We need a stud welding head for a robot, the short-cycle drawn-arc kind, for a line builder who fits out car body shops. Theirs run three shifts in spatter and oil and get knocked about. Figure on 400 a year, and about €3,000 each to make. We've got our own small machine shop, plus the usual outside people for castings, mouldings, sheet metal, plating, springs and boards.

It welds ISO 13918 M5 x 16 studs, 30 a minute, in any attitude. They're blown in through a 10 x 8 mm tube. One weld is 900 A for 30 ms, but the source can give 1,500 A for 100 ms. The head should do the last 40 mm of approach itself and press the panel with at least 150 N. Lift has to be programmable up to 5 mm, within 0.1 mm, and from a 3 mm gap the stud should plunge at 0.5 m/s or better. Some studs sit 12 mm from an upright flange 40 mm high. Weld current must never find its way through the robot. Fitters have to clear a jammed stud, or change whatever grips the stud, in five minutes with the head still on the robot.

Keep it under 6 kg and inside 480 x 100 x 145 mm over its whole travel, cable plugs not counted. The robot adapter has four M6 screws on 50 x 100 mm and two cross keys, 10 wide and 90 apart, the rear one 42 behind the rear screws. The cabinet gives 6 bar air through DN 5 quick couplings, and 48 V DC at up to 16 A. The signal cable has a bayonet plug, shell size 18, 22 pins. The weld cable's plug takes a 6 mm pin, and that cable can drag sideways with 100 N.

**Design reasoning**

**1. What one weld asks for**

At 30 studs a minute a cycle lasts 2 s. The weld current averages 900 × √(0.03/2) = 110 A rms; I size for 120 A. Three forces matter: the push on the panel, the plunge, and the pull that strips the head off a welded stud.

**2. Two motions, not one**

One controlled axis could do both approach and plunge, but it would have to throw the whole carriage, about 4.2 kg. Reaching 0.5 m/s in 3 mm takes 42 m/s², or 175 N. If only the stud's own line moves, about 0.96 kg, it takes 40 N. So a slow air slide carries a light, fast lift. The slide lies 28 mm above the robot face and the lift 97 mm above it.

**3. The slide**

- A 25 mm bore at 6 bar gives 294 N forward, and 247 N back past the 10 mm rod. Stroke is 50 mm.
- The rod is fixed to the base and the cylinder travels. All couplings ride on the carriage too, so no tube or cable has to cross the stroke inside the head.
- Ball bushes for 12 mm rods are usually 21 mm across. Between the cylinder's flank and the side plate there are 20 mm. Wrapped composite bushes, 14 mm outside, fit, cost less and have no balls for grit to jam.
- The panel pushes back 62.5 mm above the rod and 14 mm beside it. With bushes 53 mm apart, each carries about 180 N, or 180/(12 × 15) = 1 MPa.
- Rubber bellows keep spatter off the rod.

**4. Lift and plunge**

A solenoid with a spring gives one lift, set by hand. A ball screw of 5 mm lead would have to reach 6,000 rpm within 0.6 of a turn. A moving coil does it directly.

- Two ring magnets of opposite polarity sit over a coil wound in two opposed halves. Their flux closes between the rings, and the halves' ampere-turns cancel in the steel.
- The coil needs 2.1 Ω × 16 A = 34 V at rest and 39 V at 0.8 m/s; whether 48 V also covers warm copper and cable drop has to be worked out. I limit thrust to 107 N.
- A spring holds the lift forward with 11 N, more than its 9.4 N weight when the head points up. At full lift it gives 15 N.
- Stroke is 10 mm. The stud leads the foot by 3 mm, which leaves 7 mm of lift after landing.
- A read head counts a scale on the lift in 0.005 mm steps.

**5. Getting a stud to the tip**

Feeding from behind would put the stud's way where the motor is. The tube therefore joins from the side, 40.5 mm off the axis, and a split receiver leads the stud in through two bends of 20 mm radius. In this 10 mm track a body 6.5 mm wide could be 2√(25² − 21.5²) = 25.5 mm long; the stud is 16.

A 5 mm pin on an 18 mm air piston inside the lift shaft pushes the stud into a spring collet. Its 153 N also backs the stud against the 122 N of coil and spring. Stroke is 80 mm, which clears the track.

**6. Close to a flange**

A ring or three 10 mm legs, 15 mm from the stud, would strike the flange. I use one cranked 10 mm bronze rod, all on the left. Its tip is halved and bears 15 mm from the stud. At 290 N the crank sees 290 × 23.9/98 = 71 MPa in bending. On the right, nothing within 49 mm of the panel stands further than 6.8 mm from the axis.

**7. Current in, and kept in**

The path is a brass bar, a 25 mm² braid, the current block, lift shaft, receiver, collet and stud. At 120 A rms the braid carries 4.8 A/mm². It lies in a level U of 15 mm radius, because it flexes at every lift.

The lift shaft runs in a phenolic liner 3 mm thick round its bushes; coupler and anti-turn key are phenolic too. The foot stands on the panel, so a phenolic bracket and flanged screw insulators part it from the frame.

**8. Frame**

At this volume a casting would need a pattern and still nearly all the machining. A block of 140 × 77 × 95.5 mm would start at 2.8 kg. Two milled end plates, two laser-cut sides and a turned barrel need no tooling, and the open sides let hands reach plugs and braid. The support bar steadies the end piece beside the weld plug against cable drag.

**9. Making**

- *Milled 6061-T6:* base, bearing block, rear plate, cylinder, housing. The base's window and pocket have 6 mm corner radii; bores that must line up come from one set-up. The front plate is brass.
- *Turned:* the barrel; brass shaft and liner; the motor's casing and core in free-cutting steel; phenolic insulators; CuCrZr nose; bronze collet and nut. Turned threads that stop at a shoulder end in a relief.
- *Milled CuCrZr:* receiver halves, parting face first.
- *Laser-cut:* 5052 sides, stainless cap ring and clamp lid, two rubber buffers.
- *Bought:* magnets, coil, bushes, seals, bellows, connectors, couplings, lugs, read head, switch, screws.

**10. Wires and air**

Wires leave the receptacle through two sleeves into the bay under the barrel. Four 4 mm tubes serve the two air cylinders. The coil's leads loop round the coupler, and the lift's two tubes roll in level loops.

**11. Assembly**

1. Build the slide on the rear plate: gland, couplings, rod and piston, housing with harness, weld bar, cylinder, guide rods, bearing block, front plate.
2. Build motor, coupler and lift shaft as one unit; slide it into the barrel from behind and tighten the ring nut.
3. Fit bellows and collar, and screw the slide to base and bracket.
4. Lay the barrel in, connect braid, plugs and tubes from the sides, then close them.
5. Fit foot holder, receiver, collet and foot, and set the stud's lead with a gauge.

For service, one screw frees the receiver's lid, one nut the collet, and one toothed nut the whole receiver.

**12. Check against the brief**

- *Studs, 30 a minute:* slide and pin strokes take about 0.7 s of the 2 s; feeding to be tested in every attitude.
- *Approach 40 mm:* met, 50.
- *Panel force 150 N:* met on landing by calculation, missed at the foot during a full plunge. Pointing up, with bush friction of 0.1, (294 − 41)/1.24 = 204 N before seal drag. For the few milliseconds of a full plunge, coil and spring push the carriage back with 122 N, which leaves the foot about 80 N. Before release the slide's bore must grow to 30 mm: its 424 N leave the foot (424 − 41)/1.24 − 122 = 187 N before seal drag. The wider cylinder needs more room, and foot and bushes must be worked out again for the higher load. The model still has the 25 mm bore, with the room, foot and bushes that go with it.
- *Lift 5 mm:* met, 7. *Within 0.1 mm:* to be tested.
- *Plunge 0.5 m/s:* met by calculation. Pointing up, √(2 × 109/0.96 × 0.003) = 0.8 m/s.
- *Flange 12 mm away, 40 high:* met, with the flange on the right.
- *Source at 1,500 A for 100 ms:* to be tested; at 120 A rms it may repeat every 16 s.
- *No current through the robot:* met by layout; insulation to be tested.
- *Size:* met, 434 × 91 × 129 mm over all travel. *Mass:* about 5 kg, to be weighed.
- *Adapter, plugs, supplies:* met with M6 on 50 × 100 mm, keyways 10 wide and 90 apart, the rear one 42 behind the screws, DN 5 couplings, 22-pin shell 18, 6 mm weld pin and 16 A peak; 48 V is open, as said under the coil.
- *Cable drag 100 N:* not shown yet. With the plug's length, bending in socket, screws and support bar has to be worked out; the phenolic socket is to be tested.
- *Five-minute service:* to be tested.
- *€3,000:* not costed. Composite bushes, stock material and the absence of tooling serve it.

Weak spots still open:

- The collet's fingers work near the yield of phosphor bronze and above its fatigue limit, so collet and nut are wearing parts. Before release they need thinner fingers or a stronger copper alloy, and the buyer must be asked what change interval he can take.
- Dry studs may need 130 N of the pin's 153 N; oil helps, but seal drag comes on top. The collet must get softer fingers or a flatter ramp.
- Pointing down, holding the lift takes 24 N against 20 N lasting. That is 3.7 A; even 4.1 A for 0.3 s a cycle is only about 1.6 A rms of the allowed 3 A, but it must not be held for long: the amplifier needs a time limit, not yet set.
- The air couplings have M5 threads, since G1/8 would break out of the rear plate's edge, so their hoses need tying off. A clip for that isn't in the model yet.
- Life on three shifts in spatter and oil is unproven, the braid's above all; it takes an endurance run, and a knock on the foot has to be worked out.

design.py (build123d, millimetres) builds the pieces and their assembly, and ends with product, the parts list, where each made piece names the folder of its shop programs. Its other words: bodies: what moves as one, the first standing still; joins: how the copies of a body hold; joints: a tree, each at 0 in the pose drawn; stops: copies that meet at the end of a range; springs: their two ends; cables: drawn only; order: each copy with the way it comes from, and how far; show: about six seconds of the product at work; stands: false if it is held, hung or bolted down; mounted: what a wall, door or bench holds; yearly: how many are made in a year; spec: the ratings, loads, sizes and flows of such a product; drives: what moves each axis; tools: tool points with their payload; tolerances: datums, sizes and fits that matter, by piece. Part 1 of 3:

FILE: design.py
"""Robotic stud welding head: air slide, moving-coil lift and loading pin, all parallel to y.

The stud end is the front (+y). A size named _Y or _Z is a station of the whole head; a pair is (from, to).
"""
import math

from build123d import *


# ---- Axes
AXIS_Z = 97  # lift and loading pin, above the robot face
ROD_Z = 28  # slide
SLIDE_STROKE = 50
LIFT_STROKE = 10
PIN_STROKE = 80

# ---- Shop standards
PITCH = {2.5: 0.45, 3: 0.5, 4: 0.7, 5: 0.8, 6: 1, 8: 1.25}  # ISO metric coarse
TAP_DRILL = {2.5: 2.05, 3: 2.5, 4: 3.3, 5: 4.2, 6: 5, 8: 6.8}
CLEARANCE = {2.5: 2.9, 3: 3.4, 4: 4.5, 5: 5.5, 6: 6.6}
CAP_HEAD = {2.5: (4.5, 2), 3: (5.5, 2.5), 4: (7, 3), 5: (8.5, 4)}  # ISO 4762: head, key
SUNK_HEAD = {3: (6.72, 2), 4: (8.96, 2.5)}  # ISO 10642: head, key
HEX_HEAD = {3: (5.5, 2), 5: (8, 3.5)}  # ISO 4017: flats, height
FINE = 1  # pitch of the turned threads
RELIEF_W, RELIEF_OUT, RELIEF_IN = 2, 1.4, 0.4  # thread relief: width, under an outer thread, over an inner one
LEAD = 0.5  # lead-in chamfer
BREAK = 0.3  # broken edge
PLAY = 0.04  # running, slip and bonded fits, taken off the shaft
PRESS = 0.04  # press fits, added to the shaft
GROOVE_W = {1.5: 2, 2: 2.65}  # O-ring groove by cord
PORT_M = 5  # air ports

# ---- Base
BASE_W, BASE_L, BASE_T = 77, 248, 12
WINDOW_W, WINDOW_Y, WINDOW_R = 65, (13, 48), 6
KEYWAY_W, KEYWAY_DEPTH, KEYWAY_YS = 10, 3, (56, 146)
DRAIN_X = (15, WINDOW_W / 2)  # reliefs from the window to the first keyway
KEY_HOLES = [(x, y) for x in (-28.5, 28.5) for y in KEYWAY_YS]
ADAPTER_HOLES = [(x, y) for x in (-25, 25) for y in (98, 198)]  # robot adapter, M6 on 50 x 100
SUNK_D, SUNK_DEPTH = 7.5, 4.5  # counterbores under the base
BRACKET_W, BRACKET_Y, BRACKET_TOP, BRACKET_BEVEL = 25, (0.5, 8.5), 41, 6.5
BRACKET_TOE_Y, BRACKET_TOE_H = 13, 3.5
BRACKET_HOLE = 8.2
BRACKET_SCREWS = [(x, 5) for x in (-8.5, 8.5)]
ROD_CAP_D, ROD_CAP_Y, ROD_CAP_FLATS, ROD_CAP_FLAT_L = 21, -6.5, 19, 2.5
ROD_CAP_PILOT_D, ROD_CAP_M, ROD_CAP_END = 7.8, 6, 21
COLLAR_D, COLLAR_END = 20, 14
CUFF_D, CUFF_L, CUFF_HOLE, CUFF_LIP, CUFF_BEAD_D = 14, 4.5, 15.5, 3, 16  # a lip of the bellows sits behind a bead
BELLOWS_D, BELLOWS_ROOT_D, BELLOWS_WALL, FOLDS = 32, 19, 1, 8
BREATHER_D = 2  # under the bellows

# ---- Carriage frame
CARRIAGE_Y = (93, 233)
SIDE_T, SIDE_Z, SIDE_CORNER = 4, (13, 108.5), 1
INNER_X = BASE_W / 2 - SIDE_T
END_T, END_TOP, FRONT_PLATE_Z = 10, 89, 15
BAY_Y = (CARRIAGE_Y[0] + END_T, CARRIAGE_Y[1] - END_T)
REAR_SCREWS = [(CARRIAGE_Y[0] + END_T / 2, z) for z in (70.5, 62.5, 21)]
FRONT_SCREWS = [(CARRIAGE_Y[1] - END_T / 2, z) for z in (82, 21)]
RAIL_SCREWS = [(108.5, 100), (222, 100)]
BAR_SCREWS = [(121.5, 101.5), (139, 101.5)]
SPARE_HOLES = [(100, 54), (161, 101), (228, 58)]
SIDE_NOTCH_Z = 107
FLAT_X = 26.5  # the rails seat on flats of the barrel
LUG_END, RAIL_STEP_Z, NOTCH_Y, NOTCH_Z = 105, 104.5, (113, 163), 96
BARREL_SCREWS = [(y, AXIS_Z + 1.5) for y in (196, 210)]
TONGUE_T, TONGUE_Z = 6, 96.2
BLANK_Y, BLANK_Z = (114, 158), (107.2, 109.5)
CLAMP_X, CLAMP_W, CLAMP_Y, CLAMP_Z = -33, 22, (103, 139.5), (108.7, 124.5)
CLAMP_TAPER, CLAMP_KNEE_Z, CLAMP_TONGUE_END = 30, 117.5, 146
FEED_TUBE_D = 10  # 10 x 8 polyamide feed tube
BED_W, BED_DEPTH, BED_R = 13, 12.5, 6  # the lid squeezes the feed tube's 13 mm rubber sleeve by 0.5
CLAMP_WINDOW_W, CLAMP_WINDOW_Y, CLAMP_WINDOW_R = 9, (119, 132), 3.5
LID_W, LID_T, LID_R = 23.5, 1.5, 1
LID_SCREWS = [(CLAMP_X + dx, y) for dx, y in ((-8.75, 106.5), (8.75, 106.5), (8.75, 136))]

# ---- Slide cylinder and guides
SLIDE_BORE, ROD_D, ROD_M = 25, 10, 8
ROD_Y, ROD_FLATS, ROD_FLAT_Y = 11, 8, (26, 33)
SLIDE_PISTON_Y, SLIDE_RING_Y, SLIDE_RING = (130, 144), 134, (21.5, 2)
PISTON_BUFFER = (10.5, 21, 2)  # hole, outside, thickness
PISTON_MAGNET = (10, 20, 5)
CYLINDER_W, CYLINDER_Z, CYLINDER_END, CYLINDER_FLOOR = 29, (13.5, 44.5), 201, 197
CYLINDER_SCREWS = [(x, ROD_Z + dz) for x in (-11.5, 11.5) for dz in (-11.5, 11.5)]
CYLINDER_PORTS = [(-5.5, 129), (5.5, 193.5)]
GLAND_D, GLAND_SEAT_END = 26, 132  # wider than the piston's seal, which passes the rear port untouched
GLAND_STUB_D, GLAND_RING, GLAND_RING_Y, GLAND_GUIDE_Y = 18, (22.5, 2), 108, 110
ROD_RING, ROD_RING_GROOVE_D, ROD_RING_Y = (10, 2), 13.4, 120
GLAND_END = SLIDE_PISTON_Y[0] - PISTON_BUFFER[2]
GUIDE_D, GUIDE_SEAT = 12, 2
GUIDES = [(x, ROD_Z) for x in (-25, 25)]
GUIDE_BUSH_D, GUIDE_BUSH_L = 14, 15  # wrapped bush 12 x 14 x 15; the foot's force puts 180 N, or 1 MPa, on each
BLOCK_W, BLOCK_Y, BLOCK_Z, BLOCK_GAP = 68, (104, 172), (12.5, 37), 32
HORN_L, HORN_GAP, HORN_TOP = 8, 46, 50
SOCKET_W, SOCKET_Y, SOCKET_Z, SOCKET_R = 60, (107, 164), 8, 6  # the block's pocket in the base
BLOCK_SCREWS = [(x, y) for x in (-25, 25) for y in (114, 157)]
BUFFER_D, BUFFER_L, BUFFER_THREAD_L = 10, 10, 5
HORN_END = BAY_Y[1] - BUFFER_L - SLIDE_STROKE
BUFFERS = [(x, 47) for x in (-27.5, 27.5)]
SWITCH_X, SWITCH_Y, SWITCH_W, SWITCH_H = -11.5, (182, 204), 6, 5  # over the place where the magnet arrives
SWITCH_SCREW_Y, SWITCH_SETTING, SWITCH_PLUG_H = 188, 5, 7

# ---- Barrel
BARREL_D, BARREL_Y, BARREL_END = 58, (78, 239), 252
SADDLE_D = BARREL_D + 0.1
MOTOR_D, MOTOR_Y = 48, (58, 119)
RING_NUT_D, RING_NUT_M, RING_NUT_Y, RING_NUT_HOLE = 54.5, 53, (74.5, 85), 48.6
RING_NUT_SLOTS, RING_NUT_SLOT_W, RING_NUT_SLOT_DEPTH, RING_NUT_TURN = 4, 4, 2.5, 20
MOTOR_FLANGE_D, MOTOR_SEAT_Y, BARREL_ROOM_D, BARREL_ROOM_Y = 51, 89, 46, 123.5
SLEEVE_D, SLEEVE_Y, SLEEVE_COLLAR_D, SLEEVE_SEAT_Y = 34, 186, 38, 188  # insulating liner
BUSH_D, BUSH_L, BUSH_SEAT = 28, 20, 28.02  # wrapped bush 25 x 28 x 20
HATCH_W, HATCH_Y, HATCH_R = 23, (111, 186), 3.5
BELLY_Y, BELLY_Z = (114.5, 195), 74.5  # a flat that seats board and coil plug, and clears the air tubes
KEY_Y, KEY_ANGLE, KEY_BOSS_D, KEY_TOP_R = 171, 33, 8, 28.7
KEY_W, KEY_L, KEY_RADII = 9.9, 24, (15.2, 22.4)
CAP_D, CAP_END, CAP_CONE, CAP_FACE_D = 62, 261, 5, 57
CAP_M, CAP_RECESS_D, CAP_RECESS_Y = 50, 45, 258
CAP_RING_D, CAP_RING_T = 62.4, 1.5
WIPER_D, WIPER_L = 33, 4.5

# ---- Lift motor
YOKE_Y = 64
MAGNET_D, MAGNET_HOLE, MAGNET_L, MAGNET_YS = 41, 34, 15, (68, 91)  # two rings of opposite polarity, one for each half of the coil
SPACER_HOLE, SPACER_Y = 35, (MAGNET_YS[0] + MAGNET_L, MAGNET_YS[1])
CORE_D, CORE_STUB_D, CORE_END = 25.5, 14, 96
COIL_D, COIL_HOLE = MAGNET_HOLE - 0.8, 28.5
COIL_Y = (76, CORE_END + LIFT_STROKE)
FORMER_HOLE, FORMER_WALL_D, FORMER_WALL_END, STEM_D, STEM_TIP_D = CORE_D + 0.8, 30, 111, 14, 12
MOTOR_BUFFER = (16, 24, 2)
MOTOR_CAP_M, MOTOR_CAP_Y = 44, FORMER_WALL_END + MOTOR_BUFFER[2]
VENT_D, VENTS = 5, [(x, 0) for x in (-16.5, 16.5)]  # they take a pin spanner too
LEAD_D, LEAD_SLOT_W, LEAD_SLOT_R, LEAD_EXIT_Y, LEAD_LOOP_R = 1.5, 4, 5, 132, 17.5  # the coil's leads
SPRING_D, SPRING_WIRE, SPRING_COILS, SPRING_FREE = 6.2, 0.7, 34, 72  # 11 N forward, 15 N lifted
PLUG_M, PLUG_L, PLUG_WAY_D = 8, 6, 8.5
SPRING_Y = (MOTOR_Y[0] + PLUG_L, COIL_Y[1])
LINER_D, LINER_HOLE, LINER_Y = 9.5, 6.5, 69
SPIGOT_D, SPIGOT_L, SPIGOT_Y = 4, 20, 94

# ---- Lift shaft and loading cylinder
COUPLER_D, COUPLER_Y, STEM_END = 22, (130, 144), 140.5
COUPLER_FOOT_W, COUPLER_FOOT_R, COUPLER_FILLET = 8, 17, 3.5
SCALE_W, SCALE_T = 6, 0.2
SHAFT_D, SHAFT_Y, SHAFT_BORE, SHAFT_M = 25, (COUPLER_Y[1], 281), 20.5, 24
SHAFT_SOCKET_D, SHAFT_SOCKET_END = 14, 153.5
CROSS_PIN_D, CROSS_PIN_L, STEM_PIN_Y, SHAFT_PIN_Y = 3, 20, 135.5, 148.5
CLOCK_PIN_L, BLOCK_PIN_R, FLANGE_PIN_R, FLANGE_PIN_Y = 6, 15, 11.2, 279  # they clock current block and receiver on the shaft
NOTCH_FLOOR_Y = FLANGE_PIN_Y - CROSS_PIN_D / 2 - LEAD
CHAMBER_D, CHAMBER_Y, AIRWAY_D = 12, 165, 2.5
PIN_BORE, TUBE_Y, TUBE_WAIST_D, TUBE_WAIST_Y, TUBE_HOLE_D, TUBE_HOLE_Y = 18, (170, 266.5), 19.5, (176, 263.5), 2, 261.5
CURRENT_D, CURRENT_HOLE, CURRENT_Y, CURRENT_PAD_W, CURRENT_PAD_R = 31, 23.5, (152, 184.5), 12, 21
CURRENT_RIB_W, CURRENT_RIB_R, CURRENT_FILLET, KEYWAY_SLOT_W, KEYWAY_SLOT_R = 15, 19.5, 5.5, 10, 15
LUG_Y, LIFT_PORT_YS = 158.5, (168, 179.5)
AIRWAY_YS = ((CHAMBER_Y + TUBE_Y[0]) / 2, LIFT_PORT_YS[1])
LOAD_PISTON_Y, LOAD_SKIRT_END, LOAD_NOSE_D, LOAD_RING_Y, LOAD_RING = TUBE_Y[0] + PIN_STROKE, 259, 11, 253, (15.5, 1.5)
PIN_D, PIN_M, PIN_Y = 5, 4, 259
HEAD_M, HEAD_Y, HEAD_NECK_D, HEAD_NECK_END, HEAD_FLATS = 40, (269, 280), 32, 274, 30
FLANGE_Y, FLANGE_RING, FLANGE_RING_Y = TUBE_Y[1] + 1, (18, 1.5), 271  # clear of the liner, so that it seats on the shaft's end alone
FLANGE_D, FLANGE_END, FLANGE_PEG_D, FLANGE_PEGS = 36, 284, 2.5, [(x, 0) for x in (-15.5, 15.5)]  # the ring that the receiver nut draws on
PIN_RING, PIN_RING_SEAT_D, PIN_RING_Y = (5, 1.5), 7.4, 269
GUIDE_SLEEVE_D, GUIDE_SLEEVE_END = 10, 302

# ---- Receiver and collet; u runs from the axis toward the branch
NUT_D, NUT_ROOT_D, NUT_Y, NUT_TEETH, NUT_TOOTH_W, NUT_BEVEL = 50, 46, (275.5, 287), 12, 6, 1.8
NUT_FILLET = 1.6  # between the teeth
BOSS_M, BOSS_RING_D = 24, 26.5
RECEIVER_TILT, RECEIVER_T, RECEIVER_Y = 30, 16, (287.5, 333)
BRANCH_U, BRANCH_Y, BRANCH_THROAT_R = (31.5, 50), 276, 6.5
BRANCH_CORNERS = [(BRANCH_U[1], 287), (41, 304), (RECEIVER_T / 2, 322)]
BRANCH_BLEND_R, NECK_BEVEL_D, NECK_BEVEL_L = 12, 17, 3.2
HEEL_U, HEEL_Y = -11.5, (298, 303)
TRACK_U, TRACK_Y, TRACK_D, TRACK_R, TRACK_ANGLE = 40.5, 281, 10, 20, 62
PIN_WAY_D, TANG_D, TANG_L = 6, 12, 5
RECEIVER_SCREW, RECEIVER_SUNK, RECEIVER_SET_SCREW = (19, 293), (6, 3.2), (0, 299.5)
FITTING_D, FITTING_Y, FITTING_NECK_D, FITTING_NECK_Y = 16, 252, 14, 270
FITTING_SOCKET = (FEED_TUBE_D + 0.2, 19)  # it slides over the tube's end, which is 9 in at rest and 19 at full lift
FITTING_HOLE, FITTING_FUNNEL_L = 8.5, 5  # a 10 degree funnel leads the stud on from the socket
NOSE_M, NOSE_END = 16, 342
NOSE_MOUTH_D, NOSE_LIP_D, NOSE_LIP_L = 10.2, 10.8, 2.5  # a funnel wider than the track
COLLET_D, COLLET_Y, COLLET_CONE_Y, COLLET_TIP_D = 11, (336, 391), (378, 388), 7.5
# The fingers as cut. With the skirt behind it, each presses on the stud with 12 N, and with 35 N while the flange passes.
COLLET_HOLE, COLLET_RAMP, COLLET_GRIP_Y = 7, 10, 387.5
COLLET_GRIP_D = (4.15, 4)  # rear and tip: the spread fingers lie along the thread
COLLET_COLLAR_D, COLLET_COLLAR_END = 13.5, 343.5
COLLET_SLIT, COLLET_RELIEF_D, COLLET_RELIEF_Y, COLLET_TURN = 0.8, 1.2, 345, 8
COLLET_NUT_D, COLLET_NUT_Y, COLLET_NUT_FLATS, COLLET_NUT_FLAT_Y, COLLET_NUT_FLAT_TURN = 19.5, (334, 347), 17, 344, -30
SKIRT_D, SKIRT_END = 13.6, 378
SKIRT_HOLE = 11.2  # it narrows to the mouth, where its leaves lie on the fingers as their back-up spring
SKIRT_SLITS, SKIRT_SLIT, SKIRT_RELIEF_D, SKIRT_RELIEF_Y, SKIRT_TURN = 6, 1, 2.5, 350, -10
STUD_D, STUD_L, STUD_FLANGE, STUD_CONE, STUD_TIP_Y = 5, 16, (6.5, 1.2), 7, 396  # ISO 13918 M5 x 16

# ---- Foot
EAR_END, EAR_CORNERS, FOOT_BRACKET_TOP = 237, [(BASE_W / 2, 92.5), (33.5, 101.5)], 85
BRACKET_HOLLOW_D = CAP_D + 1
HOLDER_Y, HOLDER_Z = (249, 264), (63, 82)
HOLDER_WEB_X, HOLDER_WEB_Z, HOLDER_FILLET = (13, 20), 56, 3.5
HOLDER_HOLLOW_D, HOLDER_RIB_D, HOLDER_RIB_Y = CAP_D + 0.6, 60, 259
HOLDER_SCREWS = [(x, 61) for x in (-8, 8)]
INSULATOR_SEAT, INSULATOR_FLANGE = 6, (9, 1.5)  # round the holder's screws
WASHER = (4.3, 9, 0.8)  # ISO 7089 M4
FOOT_D, FOOT_SEAT, FOOT_SLIT = 10, 10.03, 1
FOOT_Y = HOLDER_Y[0] + 2  # it can be set both ways
FOOT_BORES = [(x, 70) for x in (-26, 26)]
PINCH_SCREWS = [(x, 257) for x in (-34.8, 34.8)]
FOOT_KNEE_Y, FOOT_BEND, FOOT_BEND_R, FOOT_TURN, FOOT_SHIN = 316, 22, 60, 59, 61.5
FOOT_TIP_Y, FOOT_FLAT_L = STUD_TIP_Y - 3, 14
FOOT_CORNER_Y = FOOT_KNEE_Y + FOOT_BEND_R * math.tan(math.radians(FOOT_BEND / 2))
FOOT_REACH = (FOOT_TIP_Y - FOOT_CORNER_Y) * math.tan(math.radians(FOOT_BEND))  # from the shank's axis to the middle of the tip
STOP_COLLAR_D, STOP_COLLAR_L = 19, 12

# ---- Connections
COVER_W, COVER_Y, COVER_Z = 39, (26, 44), (68.3, 106.5)
HOUSING_END, HOUSING_Z, HOUSING_LEG_Z = 57.5, 46, 77.5
TROUGH_D, TROUGH_STEP_Y = (RING_NUT_D + 1, BARREL_D + 1), 77
WIRE_ROOM_D, WIRE_ROOM_END, WIRE_SLOT_W, WIRE_FORK_Z, WIRE_WAY_D = 24, 55, 9, 80, 8.1
WIRE_WAYS = [(x, 64) for x in (-11.5, 11.5)]
WIRE_SLEEVE, WIRE_SLEEVE_Y = (6, 8), (WIRE_ROOM_END - 1, 104)
HOUSING_SCREWS = [(x, 53) for x in (-14.5, 14.5)]
END_PIECE_Y, END_PIECE_FILLET = 36, 2.2
SUPPORT_W, SUPPORT_Z = 15, (53, 68)
SUPPORT_SCREW = (INNER_X - SUPPORT_W / 2, SUPPORT_Z[0] + SUPPORT_W / 2)
SUPPORT_STAY = (25, 57)
SIGNAL_Z, SIGNAL_FLANGE, SIGNAL_FLANGE_T, SIGNAL_PITCH = 89.5, 33.3, 2.5, 27  # bayonet receptacle, shell size 18
SIGNAL_D, SIGNAL_MOUTH_D, SIGNAL_Y, SIGNAL_BACK_D, SIGNAL_INSERT_Y = 28.5, 25, (12, 32), 23, 22
SIGNAL_SCREWS = [(dx * SIGNAL_PITCH / 2, SIGNAL_Z + dz * SIGNAL_PITCH / 2) for dx in (-1, 1) for dz in (-1, 1)]
CONTACT_D, CONTACT_Y, CONTACT_RINGS = 1.6, 14.2, [(8.7, 14), (5, 8)]
WELD_Z, WELD_FLANGE_D, WELD_FLANGE_H, WELD_FLANGE_T = 55.5, 41, 22.5, 3
WELD_SHROUD, WELD_SHROUD_Y, WELD_CONTACT_D, WELD_CONTACT_Y = (17.5, 14.5), 24.5, 6, 29.5
WELD_SCREWS = [(x, WELD_Z) for x in (-15, 15)]
WELD_CORNER_R = 1.5  # inside the shroud
WELD_WELL_D, WELD_CONTACT_L = 12.5, 18  # the 6 mm power pin stands free in a well, which takes the cable's socket contact
WELD_SEAT_D, WELD_ROOM_D, WELD_ROOM_END = 16, 16.5, 56  # the socket's spigot sits in the end piece, and reaches into the housing
WELD_HEAD_D, WELD_HEAD_Y, WELD_HEAD_FLATS = 12, (50, 54), 8  # the bar's head is keyed in the socket
WELD_WAY_D, WELD_BAR_D, WELD_FLAT_X, WELD_FLAT_Y = 13, 10, 2.5, (108.5, 121)
BRAID_W, BRAID_T, BRAID_X, BRAID_R = 14, 3, 11.5, 15  # 25 mm2, on edge in a level U
LUG_W, LUG_T, FERRULE_L, FERRULE_WALL, BAR_LUG_Y = 10, 2.5, 10, 1, 115
BAR_KNEE_Y, BAR_LUG_ANGLE = 126, 30  # the bar lug is bent to the right, and leads the braid into its U
SLIDE_TUBE_X, SLIDE_TUBE_Z, SLIDE_TUBE_YS = 25, 58, (148, 162)  # outside the braid and over the bearing block's horn
SENSE_T, SENSE_D, SENSE_L, SENSE_REACH = 0.8, 3, 10, 6.5
COUPLING_L, COUPLING_D, COUPLING_SLEEVE, COUPLING_HEX = 26, 12.5, (15.5, 3, 18), 14  # sleeve: across, from, to
PIN_COUPLINGS = [(x, 76.2) for x in (30.5, -30.5)]
SLIDE_COUPLINGS = [(x, 41) for x in (27.5, -27.5)]
BARB_HEX, BARB_HEX_H, BARB_L, ELBOW_H, AIR_TUBE_D = 7, 3.5, 10.5, 5, 4
BOARD_W, BOARD_Y, BOARD_T, BOARD_HOLE = 37, (126, 142), 1.6, 2.7
BOARD_SCREWS = [(x, sum(BOARD_Y) / 2) for x in (-15, 15)]
READER_Y, READER_SIZE, READER_PADS = 132, (7, 6, 4), (6, 132.2)
PLUG_X, PLUG_Y, PLUG_SIZE = -5.5, 136, (9.3, 3.2, 5.7)
COIL_PLUG_X, COIL_PLUG_Y, COIL_PLUG_SIZE = 18.5, 120.3, (12, 10.2, 5.2)

# ---- Where each milled piece has its origin
BASE_AT = Vector(0, 0, 0)
BRACKET_AT = Vector(0, BRACKET_Y[0], BASE_T)
BLOCK_AT = Vector(0, BLOCK_Y[0], SOCKET_Z)
CYLINDER_AT = Vector(0, BAY_Y[0], ROD_Z)
REAR_PLATE_AT = Vector(0, CARRIAGE_Y[0], SIDE_Z[0])
FRONT_PLATE_AT = Vector(0, BAY_Y[1], FRONT_PLATE_Z)
SIDE_AT = Vector(INNER_X, CARRIAGE_Y[0], SIDE_Z[0])
RAIL_AT = Vector(FLAT_X, CARRIAGE_Y[0], END_TOP)
BLANK_AT = Vector(INNER_X, BLANK_Y[0], TONGUE_Z)
CLAMP_AT = Vector(CLAMP_X, CLAMP_Y[0], CLAMP_Z[1])
BARREL_AT = Vector(0, BARREL_Y[0], AXIS_Z)
COUPLER_AT = Vector(0, COUPLER_Y[0], AXIS_Z)
CURRENT_AT = Vector(0, CURRENT_Y[0], AXIS_Z)
FOOT_BRACKET_AT = Vector(0, CARRIAGE_Y[1], HOLDER_WEB_Z)
HOLDER_AT = Vector(0, HOLDER_Y[0], HOLDER_WEB_Z)
HOUSING_AT = Vector(0, COVER_Y[1], HOUSING_Z)
COVER_AT = Vector(0, COVER_Y[0], SIGNAL_Z)
END_PIECE_AT = Vector(0, END_PIECE_Y, WELD_Z)
SUPPORT_AT = Vector(SUPPORT_SCREW[0], COVER_Y[1], SUPPORT_SCREW[1])
RECEIVER_AT = Vector(0, RECEIVER_Y[0], 0)
BOARD_AT = Vector(0, sum(BOARD_Y) / 2, BELLY_Z - BOARD_T)
PAD_Z = AXIS_Z - CURRENT_PAD_R

FRONT, REAR, RIGHT, LEFT, UP, DOWN = (0, 1, 0), (0, -1, 0), (1, 0, 0), (-1, 0, 0), (0, 0, 1), (0, 0, -1)
STANDING = (Align.CENTER, Align.CENTER, Align.MIN)
HANGING = (Align.CENTER, Align.CENTER, Align.MAX)
CENTRE = [(0, 0)]


# ---- Features. `o` is the piece's origin; the sizes passed are the head's stations.
def across(o, y):
    """Sketch plane square to the barrel, in x and z."""
    return Plane(Vector(0, y, 0) - o, x_dir=RIGHT, z_dir=REAR)


def beside(o, x):
    """Upright sketch plane along the barrel, in y and z."""
    return Plane(Vector(x, 0, 0) - o, x_dir=FRONT, z_dir=RIGHT)


def level(o, z):
    """Level sketch plane, in x and y."""
    return Plane(Vector(0, 0, z) - o)


def wide(width, middle=0):
    return middle - width / 2, middle + width / 2


def polar(radius, angle):
    return radius * math.cos(math.radians(angle)), radius * math.sin(math.radians(angle))


def patch(a, b, radius=0, mode=Mode.ADD):
    """A rectangle between two pairs of limits."""
    with Locations((sum(a) / 2, sum(b) / 2)):
        if radius:
            RectangleRounded(abs(a[1] - a[0]), abs(b[1] - b[0]), radius, mode=mode)
        else:
            Rectangle(abs(a[1] - a[0]), abs(b[1] - b[0]), mode=mode)


def slab(o, x, y, z, mode=Mode.ADD):
    """A box between three pairs of limits."""
    with Locations(Vector(sum(x), sum(y), sum(z)) / 2 - o):
        Box(*(abs(b - a) for a, b in (x, y, z)), mode=mode)


def mouths(o, axis, spots, start, end):
    """Places at station `start` of that axis, looking toward `end`."""
    k = "xyz".index(axis)
    way = Vector(*[math.copysign(1, end - start) * (i == k) for i in range(3)])
    return Locations(*[Plane(Vector(*spot[:k], start, *spot[k:]) - o, z_dir=way) for spot in spots])


def holes(o, axis, spots, d, start, end, lead=0):
    """Plain holes, with a 45 degree chamfer of width `lead` at their mouths."""
    with mouths(o, axis, spots, start, end):
        Cylinder(d / 2, abs(end - start), align=STANDING, mode=Mode.SUBTRACT)
        if lead:
            Cone(d / 2 + lead, d / 2, lead, align=STANDING, mode=Mode.SUBTRACT)


def tapped(o, axis, spots, m, start, depth):
    """Blind threads; `depth` has the sign of the way in, and the tap drill goes two pitches further."""
    holes(o, axis, spots, TAP_DRILL[m], start, start + depth + math.copysign(2 * PITCH[m], depth))
    holes(o, axis, spots, m, start, start + depth)


def countersunk(o, axis, spots, m, start, end):
    holes(o, axis, spots, CLEARANCE[m], start, end, lead=(math.ceil(10 * SUNK_HEAD[m][0]) / 10 - CLEARANCE[m]) / 2)


def section(*corners):
    """Half section of a round piece from (diameter, station) or (diameter, station, chamfer). The first station is the piece's origin."""
    points = [Vector(c[0] / 2, c[1] - corners[0][1]) for c in corners]
    outline = []
    for before, here, after, corner in zip(points[-1:] + points, points, points[1:] + points[:1], corners):
        outline += [here + (other - here).normalized() * corner[2] for other in (before, after)] if len(corner) > 2 else [here]
    return Face(Wire.make_polygon(outline))


def relief(m, y, inner=False):
    """Corners of the relief of a thread of size m, from station y forward."""
    d = m + RELIEF_IN if inner else m - RELIEF_OUT
    return (d, y), (d, y + RELIEF_W)


def ring_groove(d, ring, y):
    """Corners of an O-ring groove in diameter d, from station y forward."""
    return (d, y), (ring[0], y), (ring[0], y + GROOVE_W[ring[1]]), (d, y + GROOVE_W[ring[1]])


def spanner_flats(af, y, sides=2, turn=0):
    """Flats between the stations y, measured from the piece's origin."""
    with BuildSketch(Plane.XZ.offset(-y[0])) as waste:
        with PolarLocations(af / 2, sides, turn):
            Rectangle(af / 2, 2 * af, align=(Align.MIN, Align.CENTER))
    extrude(waste.sketch, y[1] - y[0], dir=FRONT, mode=Mode.SUBTRACT)


def near(corners, *points):
    """Those corners of a sketch that lie nearest to the points."""
    return [min(corners, key=lambda v: math.dist((v.X, v.Y), p)) for p in points]


def facing(point, way, turn=0):
    """Place of a part whose own z looks that way."""
    return Location(Plane(point, x_dir=FRONT if way[0] else RIGHT, z_dir=way)) * Rot(0, 0, turn)


def on_axis(y, turn=0):
    return Location((0, y, AXIS_Z), (0, turn, 0))


def on_rod(y, turn=0):
    return Location((0, y, ROD_Z), (0, turn, 0))


def on_receiver(u, y, w=0):
    """Place in the receiver: u toward the branch, w above its parting face."""
    return on_axis(y, 180 + RECEIVER_TILT) * Pos(u, 0, -w)


# ---- Base link
def make_base_plate():
    o = BASE_AT
    with BuildPart() as plate:
        with BuildSketch(level(o, 0)):
            patch(wide(BASE_W), (0, BASE_L))
            patch(wide(WINDOW_W), WINDOW_Y, WINDOW_R, Mode.SUBTRACT)
        extrude(amount=BASE_T)
        with BuildSketch(level(o, 0)):
            for y in KEYWAY_YS:
                patch(wide(BASE_W), wide(KEYWAY_W, y))
            for side in (-1, 1):
                patch([side * x for x in DRAIN_X], (WINDOW_Y[1] - WINDOW_R, KEYWAY_YS[0]))
        extrude(amount=KEYWAY_DEPTH, mode=Mode.SUBTRACT)
        with BuildSketch(level(o, SOCKET_Z)):
            patch(wide(SOCKET_W), SOCKET_Y, SOCKET_R)
        extrude(amount=BASE_T, mode=Mode.SUBTRACT)
        holes(o, "z", KEY_HOLES, 5, 0, BASE_T)
        holes(o, "z", ADAPTER_HOLES, 6, 0, BASE_T)
        holes(o, "z", BRACKET_SCREWS + BLOCK_SCREWS, CLEARANCE[4], 0, BASE_T)
        holes(o, "z", BRACKET_SCREWS + BLOCK_SCREWS, SUNK_D, 0, SUNK_DEPTH)
    return plate.part


def make_rod_bracket():
    o = BRACKET_AT
    with BuildPart() as bracket:
        with BuildSketch(across(o, BRACKET_Y[0])) as upright:
            patch(wide(BRACKET_W), (BASE_T, BRACKET_TOP))
            chamfer(upright.vertices().group_by(Axis.Y)[-1], BRACKET_BEVEL)
        extrude(amount=BRACKET_Y[1] - BRACKET_Y[0], dir=FRONT)
        slab(o, wide(BRACKET_W), (BRACKET_Y[1], BRACKET_TOE_Y), (BASE_T, BASE_T + BRACKET_TOE_H))
        holes(o, "y", [(0, ROD_Z)], BRACKET_HOLE, *BRACKET_Y)
        tapped(o, "z", BRACKET_SCREWS, 4, BASE_T, 10)
    return bracket.part


def make_rod_cap():
    head_end, pilot_end = BRACKET_Y[0], BRACKET_Y[1] - LEAD
    with BuildPart() as cap:
        revolve(section((0, ROD_CAP_Y), (ROD_CAP_D, ROD_CAP_Y, BREAK), (ROD_CAP_D, head_end, BREAK), (ROD_CAP_PILOT_D, head_end),
                        (ROD_CAP_PILOT_D, pilot_end, LEAD), *relief(ROD_CAP_M, pilot_end), (ROD_CAP_M, pilot_end + RELIEF_W),
                        (ROD_CAP_M, ROD_CAP_END, LEAD), (0, ROD_CAP_END)), Axis.Y)
        spanner_flats(ROD_CAP_FLATS, (0, ROD_CAP_FLAT_L), sides=6)
    return cap.part


def make_rod_collar():
    y, bead, end, hole, seat = BRACKET_Y[1], COLLAR_END + CUFF_LIP, COLLAR_END + CUFF_L, CLEARANCE[ROD_CAP_M], ROD_D + 0.2
    with BuildPart() as collar:
        revolve(section((hole, y), (COLLAR_D, y, LEAD), (COLLAR_D, COLLAR_END, LEAD), (CUFF_D, COLLAR_END), (CUFF_D, bead),
                        (CUFF_BEAD_D, bead), (CUFF_BEAD_D, end, LEAD), (seat, end, LEAD), (seat, ROD_Y), (hole, ROD_Y)), Axis.Y)
    return collar.part


# ---- Carriage frame
def make_side_plate():
    o = SIDE_AT
    with BuildPart() as plate:
        with BuildSketch(beside(o, INNER_X)) as outline:
            patch(CARRIAGE_Y, SIDE_Z)
            chamfer(outline.vertices(), SIDE_CORNER)
            patch(NOTCH_Y, (SIDE_NOTCH_Z, SIDE_Z[1]), mode=Mode.SUBTRACT)
        extrude(amount=SIDE_T)
        holes(o, "x", REAR_SCREWS + FRONT_SCREWS + RAIL_SCREWS + SPARE_HOLES, CLEARANCE[4], INNER_X, BASE_W / 2)
        holes(o, "x", BAR_SCREWS, CLEARANCE[5], INNER_X, BASE_W / 2)
    return plate.part


def end_plate_outline(bottom):
    with BuildSketch() as outline:
        patch(wide(2 * INNER_X), (bottom, END_TOP))
        with Locations((0, AXIS_Z)):
            Circle(SADDLE_D / 2, mode=Mode.SUBTRACT)
    return outline.sketch


def make_rear_plate():
    o, y = REAR_PLATE_AT, (CARRIAGE_Y[0], BAY_Y[0])
    with BuildPart() as plate:
        extrude(across(o, y[0]) * end_plate_outline(SIDE_Z[0]), END_T, dir=FRONT)
        holes(o, "y", [(0, ROD_Z)], GLAND_STUB_D, y[1], y[0], LEAD)
        holes(o, "y", CYLINDER_SCREWS, CLEARANCE[3], *y)
        holes(o, "y", GUIDES + HOUSING_SCREWS + [SUPPORT_STAY], CLEARANCE[4], *y)
        holes(o, "y", GUIDES, GUIDE_D, y[1], y[1] - GUIDE_SEAT, BREAK)
        holes(o, "y", [(0, WELD_Z)], WELD_WAY_D, *y)
        holes(o, "y", WIRE_WAYS, WIRE_WAY_D, *y)
        holes(o, "y", PIN_COUPLINGS + SLIDE_COUPLINGS, PORT_M, *y)
        for side in (-1, 1):
            tapped(o, "x", REAR_SCREWS, 4, side * INNER_X, -side * 7.2)
    return plate.part


def make_front_plate():
    o, y = FRONT_PLATE_AT, (CARRIAGE_Y[1], BAY_Y[1])
    with BuildPart() as plate:
        extrude(across(o, y[1]) * end_plate_outline(FRONT_PLATE_Z), END_T, dir=FRONT)
        countersunk(o, "y", GUIDES, 4, *y)
        holes(o, "y", GUIDES, GUIDE_D, y[1], y[1] + GUIDE_SEAT, BREAK)
        countersunk(o, "y", BUFFERS, 3, *y)
        holes(o, "y", HOLDER_SCREWS, 4, *y)
        for side in (-1, 1):
            holes(o, "x", FRONT_SCREWS[:1], 4, side * INNER_X, 0)
            tapped(o, "x", FRONT_SCREWS[1:], 4, side * INNER_X, -side * 7.2)
    return plate.part


def make_barrel_rail():
    """Countersunk on both faces, so that it fits either side."""
    o = RAIL_AT
    with BuildPart() as rail:
        with BuildSketch(beside(o, FLAT_X)):
            patch(CARRIAGE_Y, (END_TOP, SIDE_Z[1]))
            patch((LUG_END, NOTCH_Y[0]), (RAIL_STEP_Z, SIDE_Z[1]), mode=Mode.SUBTRACT)
            patch(NOTCH_Y, (NOTCH_Z, SIDE_Z[1]), mode=Mode.SUBTRACT)
        extrude(amount=INNER_X - FLAT_X)
        holes(o, "x", RAIL_SCREWS, 4, INNER_X, FLAT_X)
        countersunk(o, "x", BARREL_SCREWS, 4, INNER_X, FLAT_X)
        countersunk(o, "x", BARREL_SCREWS, 4, FLAT_X, INNER_X)
    return rail.part


def make_blank_bar():
    """Fills the tube clamp's seat on the other side."""
    o, inner = BLANK_AT, INNER_X - TONGUE_T
    with BuildPart() as bar:
        with BuildSketch(across(o, BLANK_Y[0])):
            patch((inner, INNER_X), (TONGUE_Z, BLANK_Z[1]))
            patch((inner, BASE_W / 2), BLANK_Z)
        extrude(amount=BLANK_Y[1] - BLANK_Y[0], dir=FRONT)
        holes(o, "x", BAR_SCREWS, 5, INNER_X, inner)
    return bar.part


def make_tube_clamp():
    o, (low, top) = CLAMP_AT, CLAMP_Z
    keel = CLAMP_W / 2 - (CLAMP_KNEE_Z - low) * math.tan(math.radians(CLAMP_TAPER))
    half = [(keel, low), (CLAMP_W / 2, CLAMP_KNEE_Z), (CLAMP_W / 2, top)]
    with BuildPart() as clamp:
        with BuildSketch(across(o, CLAMP_Y[0])):
            Polygon(*[(CLAMP_X + x, z) for x, z in half], *[(CLAMP_X - x, z) for x, z in reversed(half)], align=None)
            patch(wide(BED_W, CLAMP_X), wide(2 * BED_DEPTH, top), BED_R, Mode.SUBTRACT)
        extrude(amount=CLAMP_Y[1] - CLAMP_Y[0], dir=FRONT)
        slab(o, (-INNER_X, TONGUE_T - INNER_X), (BLANK_Y[0], CLAMP_TONGUE_END), (TONGUE_Z, low))
        with BuildSketch(level(o, low - LEAD)):
            patch(wide(CLAMP_WINDOW_W, CLAMP_X), CLAMP_WINDOW_Y, CLAMP_WINDOW_R)
        extrude(amount=top - low, mode=Mode.SUBTRACT)
        holes(o, "x", BAR_SCREWS, 5, -INNER_X, TONGUE_T - INNER_X)
        tapped(o, "z", LID_SCREWS, 2.5, top, -5.5)
    return clamp.part


def make_clamp_lid():
    o = CLAMP_AT
    with BuildPart() as lid:
        with BuildSketch(level(o, CLAMP_Z[1])):
            patch(wide(LID_W, CLAMP_X), CLAMP_Y, LID_R)
        extrude(amount=LID_T)
        holes(o, "z", LID_SCREWS, CLEARANCE[2.5], CLAMP_Z[1], CLAMP_Z[1] + LID_T)
    return lid.part


# ---- Barrel
CAP_Y = BARREL_Y[1] + CAP_RING_T


def make_barrel():
    o, (rear, shoulder), land = BARREL_AT, BARREL_Y, CAP_Y - BREAK
    thread_end = MOTOR_SEAT_Y - RELIEF_W
    with BuildPart() as barrel:
        revolve(section((RING_NUT_M, rear, LEAD), (BARREL_D, rear, LEAD), (BARREL_D, shoulder, BREAK), (CAP_M, shoulder), (CAP_M, land),
                        *relief(CAP_M, land), (CAP_M, land + RELIEF_W), (CAP_M, BARREL_END, LEAD), (SLEEVE_D, BARREL_END),
                        (SLEEVE_D, SLEEVE_SEAT_Y, LEAD), (BARREL_ROOM_D, SLEEVE_SEAT_Y), (BARREL_ROOM_D, BARREL_ROOM_Y, LEAD),
                        (MOTOR_D, BARREL_ROOM_Y), (MOTOR_D, MOTOR_SEAT_Y, LEAD),
                        *relief(RING_NUT_M, thread_end, inner=True)[::-1], (RING_NUT_M, thread_end)), Axis.Y)
        for side in (-1, 1):
            slab(o, (side * FLAT_X, side * BARREL_D), (CARRIAGE_Y[0] - 0.1, CARRIAGE_Y[1] + 0.1), wide(BARREL_D, AXIS_Z), Mode.SUBTRACT)
            holes(o, "x", BARREL_SCREWS, 4, side * FLAT_X, 0)
        with BuildSketch(level(o, AXIS_Z)):
            patch(wide(HATCH_W), HATCH_Y, HATCH_R)
        extrude(amount=-BARREL_D, mode=Mode.SUBTRACT)
        slab(o, wide(BARREL_D), BELLY_Y, (0, BELLY_Z), Mode.SUBTRACT)
        holes(o, "z", BOARD_SCREWS, 2.5, BELLY_Z, AXIS_Z)
        with Locations(Location((0, KEY_Y - rear, 0), (0, 90 - KEY_ANGLE, 0))):
            Cylinder(KEY_BOSS_D / 2, BARREL_D, align=STANDING, mode=Mode.SUBTRACT)
    return barrel.part


def make_ring_nut():
    (rear, front), head_end = RING_NUT_Y, BARREL_Y[0] - BREAK
    with BuildPart() as nut:
        revolve(section((RING_NUT_HOLE, rear), (RING_NUT_D, rear, LEAD), (RING_NUT_D, head_end), *relief(RING_NUT_M, head_end),
                        (RING_NUT_M, head_end + RELIEF_W), (RING_NUT_M, front, LEAD), (RING_NUT_HOLE, front, BREAK)), Axis.Y)
        with BuildSketch(Plane.XZ):
            with PolarLocations(RING_NUT_D / 2, RING_NUT_SLOTS):
                Rectangle(RING_NUT_D / 4, RING_NUT_SLOT_W)
        extrude(amount=RING_NUT_SLOT_DEPTH, dir=FRONT, mode=Mode.SUBTRACT)
    return nut.part


def make_motor_casing():
    (rear, front), d = MOTOR_Y, MOTOR_D - PLAY
    with BuildPart() as casing:
        revolve(section((CORE_STUB_D, rear), (d, rear, LEAD), (d, RING_NUT_Y[1]), (MOTOR_FLANGE_D, RING_NUT_Y[1]), (MOTOR_FLANGE_D, MOTOR_SEAT_Y),
                        (d, MOTOR_SEAT_Y), (d, front, LEAD), (MOTOR_CAP_M, front, BREAK), (MOTOR_CAP_M, MOTOR_CAP_Y + RELIEF_W),
                        *relief(MOTOR_CAP_M, MOTOR_CAP_Y, inner=True)[::-1], (MAGNET_D + PLAY, MOTOR_CAP_Y, BREAK), (MAGNET_D + PLAY, MAGNET_YS[0]),
                        (MAGNET_D - 2, MAGNET_YS[0]), (MAGNET_D - 2, YOKE_Y), (CORE_STUB_D, YOKE_Y, LEAD)), Axis.Y)
    return casing.part


def make_front_cap():
    thread_end, wiper_end, hole, seat = BARREL_END - RELIEF_W + LEAD, BARREL_END + WIPER_L, SHAFT_D + 2, WIPER_D - 0.2
    with BuildPart() as cap:
        revolve(section((CAP_M, CAP_Y, BREAK), (CAP_D, CAP_Y, LEAD), (CAP_D, CAP_END - CAP_CONE), (CAP_FACE_D, CAP_END), (CAP_RECESS_D, CAP_END, LEAD),
                        (CAP_RECESS_D, CAP_RECESS_Y), (hole, CAP_RECESS_Y), (hole, wiper_end), (seat, wiper_end), (seat, thread_end + RELIEF_W, BREAK),
                        *relief(CAP_M, thread_end, inner=True)[::-1], (CAP_M, thread_end)), Axis.Y)
    return cap.part


def make_flat_ring(hole, d, thickness):
    with BuildPart() as ring:
        with BuildSketch(Plane.XZ):
            Circle(d / 2)
            Circle(hole / 2, mode=Mode.SUBTRACT)
        extrude(amount=thickness, dir=FRONT)
    return ring.part


def make_cap_ring():
    return make_flat_ring(CAP_M + 0.4, CAP_RING_D, CAP_RING_T)


# ---- Foot
def make_foot_bracket():
    """Insulates the foot, which stands on the workpiece, from the frame."""
    o, rear = FOOT_BRACKET_AT, CARRIAGE_Y[1]
    half = [(BASE_W / 2, HOLDER_WEB_Z), *EAR_CORNERS]
    with BuildPart() as bracket:
        with BuildSketch(across(o, rear)):
            Polygon(*half, *[(-x, z) for x, z in reversed(half)], align=None)
        extrude(amount=HOLDER_Y[0] - rear, dir=FRONT)
        slab(o, wide(BASE_W), (EAR_END, HOLDER_Y[0]), (FOOT_BRACKET_TOP, SIDE_Z[1]), Mode.SUBTRACT)
        holes(o, "y", [(0, AXIS_Z)], BRACKET_HOLLOW_D, rear, HOLDER_Y[0])
        holes(o, "y", HOLDER_SCREWS, CLEARANCE[4], rear, HOLDER_Y[0])
    return bracket.part

def make_foot_holder():
    o, (rear, front), (low, top) = HOLDER_AT, HOLDER_Y, HOLDER_Z
    half = [(HOLDER_WEB_X[0], HOLDER_WEB_Z), (HOLDER_WEB_X[1], low), (BASE_W / 2, low), (BASE_W / 2, top)]
    with BuildPart() as holder:
        with BuildSketch(across(o, rear)) as outline:
            Polygon(*half, *[(-x, z) for x, z in reversed(half)], align=None)
            fillet(near(outline.vertices(), *[(side * HOLDER_WEB_X[1], low) for side in (-1, 1)]), HOLDER_FILLET)
        extrude(amount=front - rear, dir=FRONT)
        holes(o, "y", [(0, AXIS_Z)], HOLDER_HOLLOW_D, rear, HOLDER_RIB_Y)
        holes(o, "y", [(0, AXIS_Z)], HOLDER_RIB_D, rear, front)
        holes(o, "y", FOOT_BORES, FOOT_SEAT, rear, front)
        holes(o, "y", HOLDER_SCREWS, INSULATOR_SEAT, rear, front)
        for x, z in FOOT_BORES:
            slab(o, (x, math.copysign(BASE_W, x)), HOLDER_Y, wide(FOOT_SLIT, z), Mode.SUBTRACT)
        holes(o, "z", PINCH_SCREWS, 4, low, top)
        holes(o, "z", PINCH_SCREWS, CLEARANCE[4], low, FOOT_BORES[0][1])
    return holder.part


def make_screw_insulator():
    (rear, front), d, hole, (flange, thickness) = HOLDER_Y, INSULATOR_SEAT - 0.1, WASHER[0], INSULATOR_FLANGE
    with BuildPart() as insulator:
        revolve(section((hole, rear + BREAK), (d, rear + BREAK, BREAK), (d, front), (flange, front), (flange, front + thickness), (hole, front + thickness)), Axis.Y)
    return insulator.part


def make_support_foot():
    """Bent toward +x; the tip is faced square to the shank, and halved on the collet's side."""
    shank = FOOT_KNEE_Y - FOOT_Y
    with BuildPart() as foot:
        with BuildLine() as path:
            Line((0, 0), (0, shank))
            knee = JernArc((0, shank), (0, 1), FOOT_BEND_R, -FOOT_BEND)
            PolarLine(knee @ 1, FOOT_SHIN, 90 - FOOT_BEND)
        with BuildSketch(Plane.XZ):
            Circle(FOOT_D / 2)
        sweep(path=path.line)
        split(bisect_by=Plane.XZ.offset(FOOT_Y - FOOT_TIP_Y), keep=Keep.TOP)
        slab(Vector(0, FOOT_Y, 0), (FOOT_REACH, FOOT_REACH + FOOT_D), wide(2 * FOOT_FLAT_L, FOOT_TIP_Y), wide(2 * FOOT_D), Mode.SUBTRACT)
    return foot.part


def make_stop_collar():
    hole = FOOT_D + 0.1
    with BuildPart() as collar:
        revolve(section((hole, 0, BREAK), (STOP_COLLAR_D, 0, LEAD), (STOP_COLLAR_D, STOP_COLLAR_L, 1), (hole, STOP_COLLAR_L, BREAK)), Axis.Y)
        holes(Vector(), "z", [(0, STOP_COLLAR_L / 2)], 4, 0, STOP_COLLAR_D)
    return collar.part


# ---- Receiver
def nut_outline():
    with BuildSketch() as outline:
        with PolarLocations(NUT_ROOT_D / 2, NUT_TEETH):
            Rectangle(NUT_D - NUT_ROOT_D + 4, NUT_TOOTH_W)
        Circle(NUT_ROOT_D / 2)
        fillet(outline.vertices().filter_by(lambda v: math.hypot(v.X, v.Y) < NUT_ROOT_D / 2 + 0.1), NUT_FILLET)
    return outline.sketch


def make_receiver_nut():
    (rear, front), hole, thread_end = NUT_Y, BOSS_RING_D + 0.3, FLANGE_END - RELIEF_W
    with BuildPart() as nut:
        revolve(section((HEAD_M, rear, BREAK), (NUT_D, rear, BREAK), (NUT_D, front, NUT_BEVEL), (hole, front, BREAK), (hole, FLANGE_END),
                        *relief(HEAD_M, thread_end, inner=True)[::-1], (HEAD_M, thread_end)), Axis.Y)
        extrude(Plane.XZ * nut_outline(), front - rear, dir=FRONT, mode=Mode.INTERSECT)
    return nut.part


def stud_track():
    """Centre line of the stud's way, in u and y: from the feed fitting through two bends into the axis."""
    drop = TRACK_R * (1 - math.cos(math.radians(TRACK_ANGLE)))
    with BuildLine() as track:
        first = JernArc((TRACK_U, TRACK_Y), (0, 1), TRACK_R, TRACK_ANGLE)
        slope = PolarLine(first @ 1, (TRACK_U - 2 * drop) / math.sin(math.radians(TRACK_ANGLE)), 90 + TRACK_ANGLE)
        last = JernArc(slope @ 1, slope % 1, TRACK_R, -TRACK_ANGLE)
        Line(last @ 1, (0, RECEIVER_Y[1]))
    return track.wire()


def receiver_grooves():
    """Straight round-ended grooves in the parting face: diameter, u, mouth and end."""
    return [(TANG_D, TRACK_U, BRANCH_Y, BRANCH_Y + TANG_L), (TANG_D, 0, RECEIVER_Y[1], RECEIVER_Y[1] - TANG_L),
            (GUIDE_SLEEVE_D, 0, RECEIVER_Y[0], GUIDE_SLEEVE_END), (PIN_WAY_D, 0, RECEIVER_Y[0], RECEIVER_Y[1] - 2 * TANG_L)]


def make_receiver_half(side):
    """The half on that side of the parting face, without its screw holes."""
    o, (rear, front), neck = RECEIVER_AT, RECEIVER_Y, RECEIVER_T / 2
    with BuildPart() as half:
        with BuildSketch(level(o, 0)) as outline:
            Polygon((HEEL_U, rear), (BRANCH_U[0], rear), (BRANCH_U[0], BRANCH_Y), (BRANCH_U[1], BRANCH_Y), *BRANCH_CORNERS, (neck, front),
                    (-neck, front), (-neck, HEEL_Y[1]), (HEEL_U, HEEL_Y[0]), align=None)
            fillet(near(outline.vertices(), (BRANCH_U[0], rear)), BRANCH_THROAT_R)
            fillet(near(outline.vertices(), BRANCH_CORNERS[-1]), BRANCH_BLEND_R)
            fillet(near(outline.vertices(), (-neck, HEEL_Y[1])), BRANCH_THROAT_R)
        extrude(amount=side * neck)
        revolve(Pos(0, front - rear) * section((NECK_BEVEL_D, front), (NECK_BEVEL_D + 2 * NECK_BEVEL_L, front - NECK_BEVEL_L),
                                               (NECK_BEVEL_D + 2 * NECK_BEVEL_L, front)), Axis.Y, mode=Mode.SUBTRACT)
        with BuildSketch(across(o, TRACK_Y)):
            with Locations((TRACK_U, 0)):
                Circle(TRACK_D / 2)
        sweep(path=Pos(-o) * stud_track(), mode=Mode.SUBTRACT)
        for d, u, mouth, end in receiver_grooves():
            holes(o, "y", [(u, 0)], d, mouth, end)
            with mouths(o, "y", [(u, 0)], end, 2 * end - mouth):
                Sphere(d / 2, arc_size1=0, align=STANDING, mode=Mode.SUBTRACT)
    return half.part


def make_upper_receiver():
    """A lid on one screw: it comes off to clear a stud or change the guide sleeve."""
    o, face = RECEIVER_AT, -RECEIVER_T / 2
    with BuildPart() as half:
        add(make_receiver_half(-1))
        holes(o, "z", [RECEIVER_SCREW], CLEARANCE[3], face, 0)
        holes(o, "z", [RECEIVER_SCREW], RECEIVER_SUNK[0], face, face + RECEIVER_SUNK[1])
        holes(o, "z", [RECEIVER_SET_SCREW], 3, face, 0)
    return half.part


def make_lower_receiver():
    """Carries flange, nose and feed fitting, and with them the weld current."""
    with BuildPart() as half:
        add(make_receiver_half(1))
        holes(RECEIVER_AT, "z", [RECEIVER_SCREW], 3, 0, RECEIVER_T / 2)
    return half.part


def make_feed_fitting():
    end, seat, seat_end, tang = BRANCH_Y + TANG_L, FITTING_SOCKET[0], FITTING_Y + FITTING_SOCKET[1], TANG_D - 0.1
    with BuildPart() as fitting:
        revolve(section((seat, FITTING_Y, LEAD), (FITTING_D, FITTING_Y, LEAD), (FITTING_D, FITTING_NECK_Y, BREAK), (FITTING_NECK_D, FITTING_NECK_Y),
                        (FITTING_NECK_D, BRANCH_Y), (tang, BRANCH_Y), (tang, end, BREAK), (FITTING_HOLE, end), (FITTING_HOLE, seat_end + FITTING_FUNNEL_L),
                        (seat, seat_end)), Axis.Y)
    return fitting.part


COLLET_RAMP_Y = COLLET_GRIP_Y - (COLLET_HOLE - COLLET_GRIP_D[0]) / 2 / math.tan(math.radians(COLLET_RAMP))


def make_collet():
    (rear, tip), tail = COLLET_Y, COLLET_D - PLAY
    with BuildPart() as collet:
        revolve(section((COLLET_HOLE, rear, LEAD), (tail, rear, BREAK), (tail, NOSE_END), (COLLET_COLLAR_D, NOSE_END), (COLLET_COLLAR_D, COLLET_COLLAR_END),
                        (COLLET_D, COLLET_COLLAR_END), (COLLET_D, COLLET_CONE_Y[0]), (COLLET_TIP_D, COLLET_CONE_Y[1]), (COLLET_TIP_D, tip),
                        (COLLET_GRIP_D[1], tip), (COLLET_GRIP_D[0], COLLET_GRIP_Y), (COLLET_HOLE, COLLET_RAMP_Y)), Axis.Y)
        for plane in (Plane.XY, Plane.ZY):
            with BuildSketch(plane):
                patch(wide(COLLET_SLIT), (COLLET_RELIEF_Y - rear, tip - rear))
                with Locations((0, COLLET_RELIEF_Y - rear)):
                    Circle(COLLET_RELIEF_D / 2)
            extrude(amount=COLLET_D, both=True, mode=Mode.SUBTRACT)
    return collet.part


def make_collet_nut():
    (rear, front), thread_end = COLLET_NUT_Y, COLLET_COLLAR_END - RELIEF_W
    with BuildPart() as nut:
        revolve(section((NOSE_M, rear, BREAK), (COLLET_NUT_D, rear, LEAD), (COLLET_NUT_D, front, LEAD), (SKIRT_D, front), (SKIRT_D, SKIRT_END, 0.2),
                        (COLLET_D, SKIRT_END), (SKIRT_HOLE, COLLET_COLLAR_END), *relief(NOSE_M, thread_end, inner=True)[::-1], (NOSE_M, thread_end)), Axis.Y)
        spanner_flats(COLLET_NUT_FLATS, (COLLET_NUT_FLAT_Y - rear, front - rear), 4, COLLET_NUT_FLAT_TURN)
        for k in range(SKIRT_SLITS):
            with BuildSketch(Plane.XY.rotated((0, k * 360 / SKIRT_SLITS, 0))):
                patch(wide(SKIRT_SLIT), (SKIRT_RELIEF_Y - rear, SKIRT_END - rear))
                with Locations((0, SKIRT_RELIEF_Y - rear)):
                    Circle(SKIRT_RELIEF_D / 2)
            extrude(amount=SKIRT_D, mode=Mode.SUBTRACT)
    return nut.part


# ---- Connections
def wire_room_outline():
    with BuildSketch() as room:
        with Locations((0, SIGNAL_Z)):
            Circle(WIRE_ROOM_D / 2)
        for way in WIRE_WAYS:
            SlotCenterPoint(((way[0] / 2), (way[1] + WIRE_FORK_Z) / 2), way, WIRE_SLOT_W)
    return room.sketch


def make_connector_housing():
    o, rear, front = HOUSING_AT, COVER_Y[1], CARRIAGE_Y[0]
    with BuildPart() as housing:
        with BuildSketch(beside(o, 0)):
            patch((rear, HOUSING_END), (HOUSING_Z, COVER_Z[1]))
            patch((rear, front), (HOUSING_Z, HOUSING_LEG_Z))
        extrude(amount=COVER_W / 2, both=True)
        holes(o, "y", [(0, AXIS_Z)], TROUGH_D[0], HOUSING_END, front)
        holes(o, "y", [(0, AXIS_Z)], TROUGH_D[1], TROUGH_STEP_Y, front)
        extrude(across(o, rear) * wire_room_outline(), WIRE_ROOM_END - rear, dir=FRONT, mode=Mode.SUBTRACT)
        holes(o, "y", WIRE_WAYS, WIRE_WAY_D, rear, front)
        holes(o, "y", [(0, AXIS_Z)], PLUG_WAY_D, rear, HOUSING_END)  # the lift spring is changed through here
        holes(o, "y", [(0, WELD_Z)], WELD_WAY_D, rear, front)
        holes(o, "y", [(0, WELD_Z)], WELD_ROOM_D, rear, WELD_ROOM_END)
        tapped(o, "y", SIGNAL_SCREWS, 3, rear, 6)
        tapped(o, "y", WELD_SCREWS, 4, rear, 10.5)
        tapped(o, "y", HOUSING_SCREWS, 4, front, -11.5)
    return housing.part


def make_connector_cover():
    o = COVER_AT
    with BuildPart() as cover:
        slab(o, wide(COVER_W), COVER_Y, COVER_Z)
        holes(o, "y", [(0, SIGNAL_Z)], WIRE_ROOM_D, *COVER_Y, LEAD)
        holes(o, "y", SIGNAL_SCREWS, CLEARANCE[3], *COVER_Y)
    return cover.part


def make_end_piece():
    o, y = END_PIECE_AT, (END_PIECE_Y, COVER_Y[1])
    with BuildPart() as piece:
        with BuildSketch(across(o, y[0])) as outline:
            patch(wide(COVER_W), (HOUSING_Z, SUPPORT_Z[1]))
            patch((0, INNER_X), SUPPORT_Z)
            fillet(near(outline.vertices(), (COVER_W / 2, SUPPORT_Z[0])), END_PIECE_FILLET)
        extrude(amount=y[1] - y[0], dir=FRONT)
        holes(o, "y", [(0, WELD_Z)], WELD_SEAT_D, *y, BREAK)
        holes(o, "y", WELD_SCREWS, CLEARANCE[4], *y)
        holes(o, "y", [SUPPORT_SCREW], CLEARANCE[5], *y)
    return piece.part


def make_support_bar():
    o, y = SUPPORT_AT, (COVER_Y[1], CARRIAGE_Y[0])
    with BuildPart() as bar:
        slab(o, (INNER_X - SUPPORT_W, INNER_X), y, SUPPORT_Z)
        tapped(o, "y", [SUPPORT_SCREW], 5, y[0], 13.5)
        tapped(o, "y", [SUPPORT_STAY], 4, y[1], -11.5)
    return bar.part


# ---- Slide, inside
def make_slide_rod():
    d, (shoulder, end) = ROD_D - PLAY, (SLIDE_PISTON_Y[0], SLIDE_PISTON_Y[1] - PISTON_MAGNET[2])
    with BuildPart() as rod:
        revolve(section((0, ROD_Y), (d, ROD_Y, LEAD), (d, shoulder, BREAK), *relief(ROD_M, shoulder), (ROD_M, shoulder + RELIEF_W),
                        (ROD_M, end, LEAD), (0, end)), Axis.Y)
        tapped(Vector(0, ROD_Y, 0), "y", CENTRE, ROD_CAP_M, ROD_Y, 12)
        spanner_flats(ROD_FLATS, [y - ROD_Y for y in ROD_FLAT_Y])
    return rod.part


def make_slide_piston():
    (rear, front), d, seat, floor = SLIDE_PISTON_Y, SLIDE_BORE - 0.1, PISTON_MAGNET[1] + 0.2, SLIDE_PISTON_Y[1] - PISTON_MAGNET[2]
    with BuildPart() as piston:
        revolve(section((ROD_M, rear), (d, rear, LEAD), *ring_groove(d, SLIDE_RING, SLIDE_RING_Y), (d, front, LEAD), (seat, front, BREAK),
                        (seat, floor), (ROD_M, floor)), Axis.Y)
    return piston.part
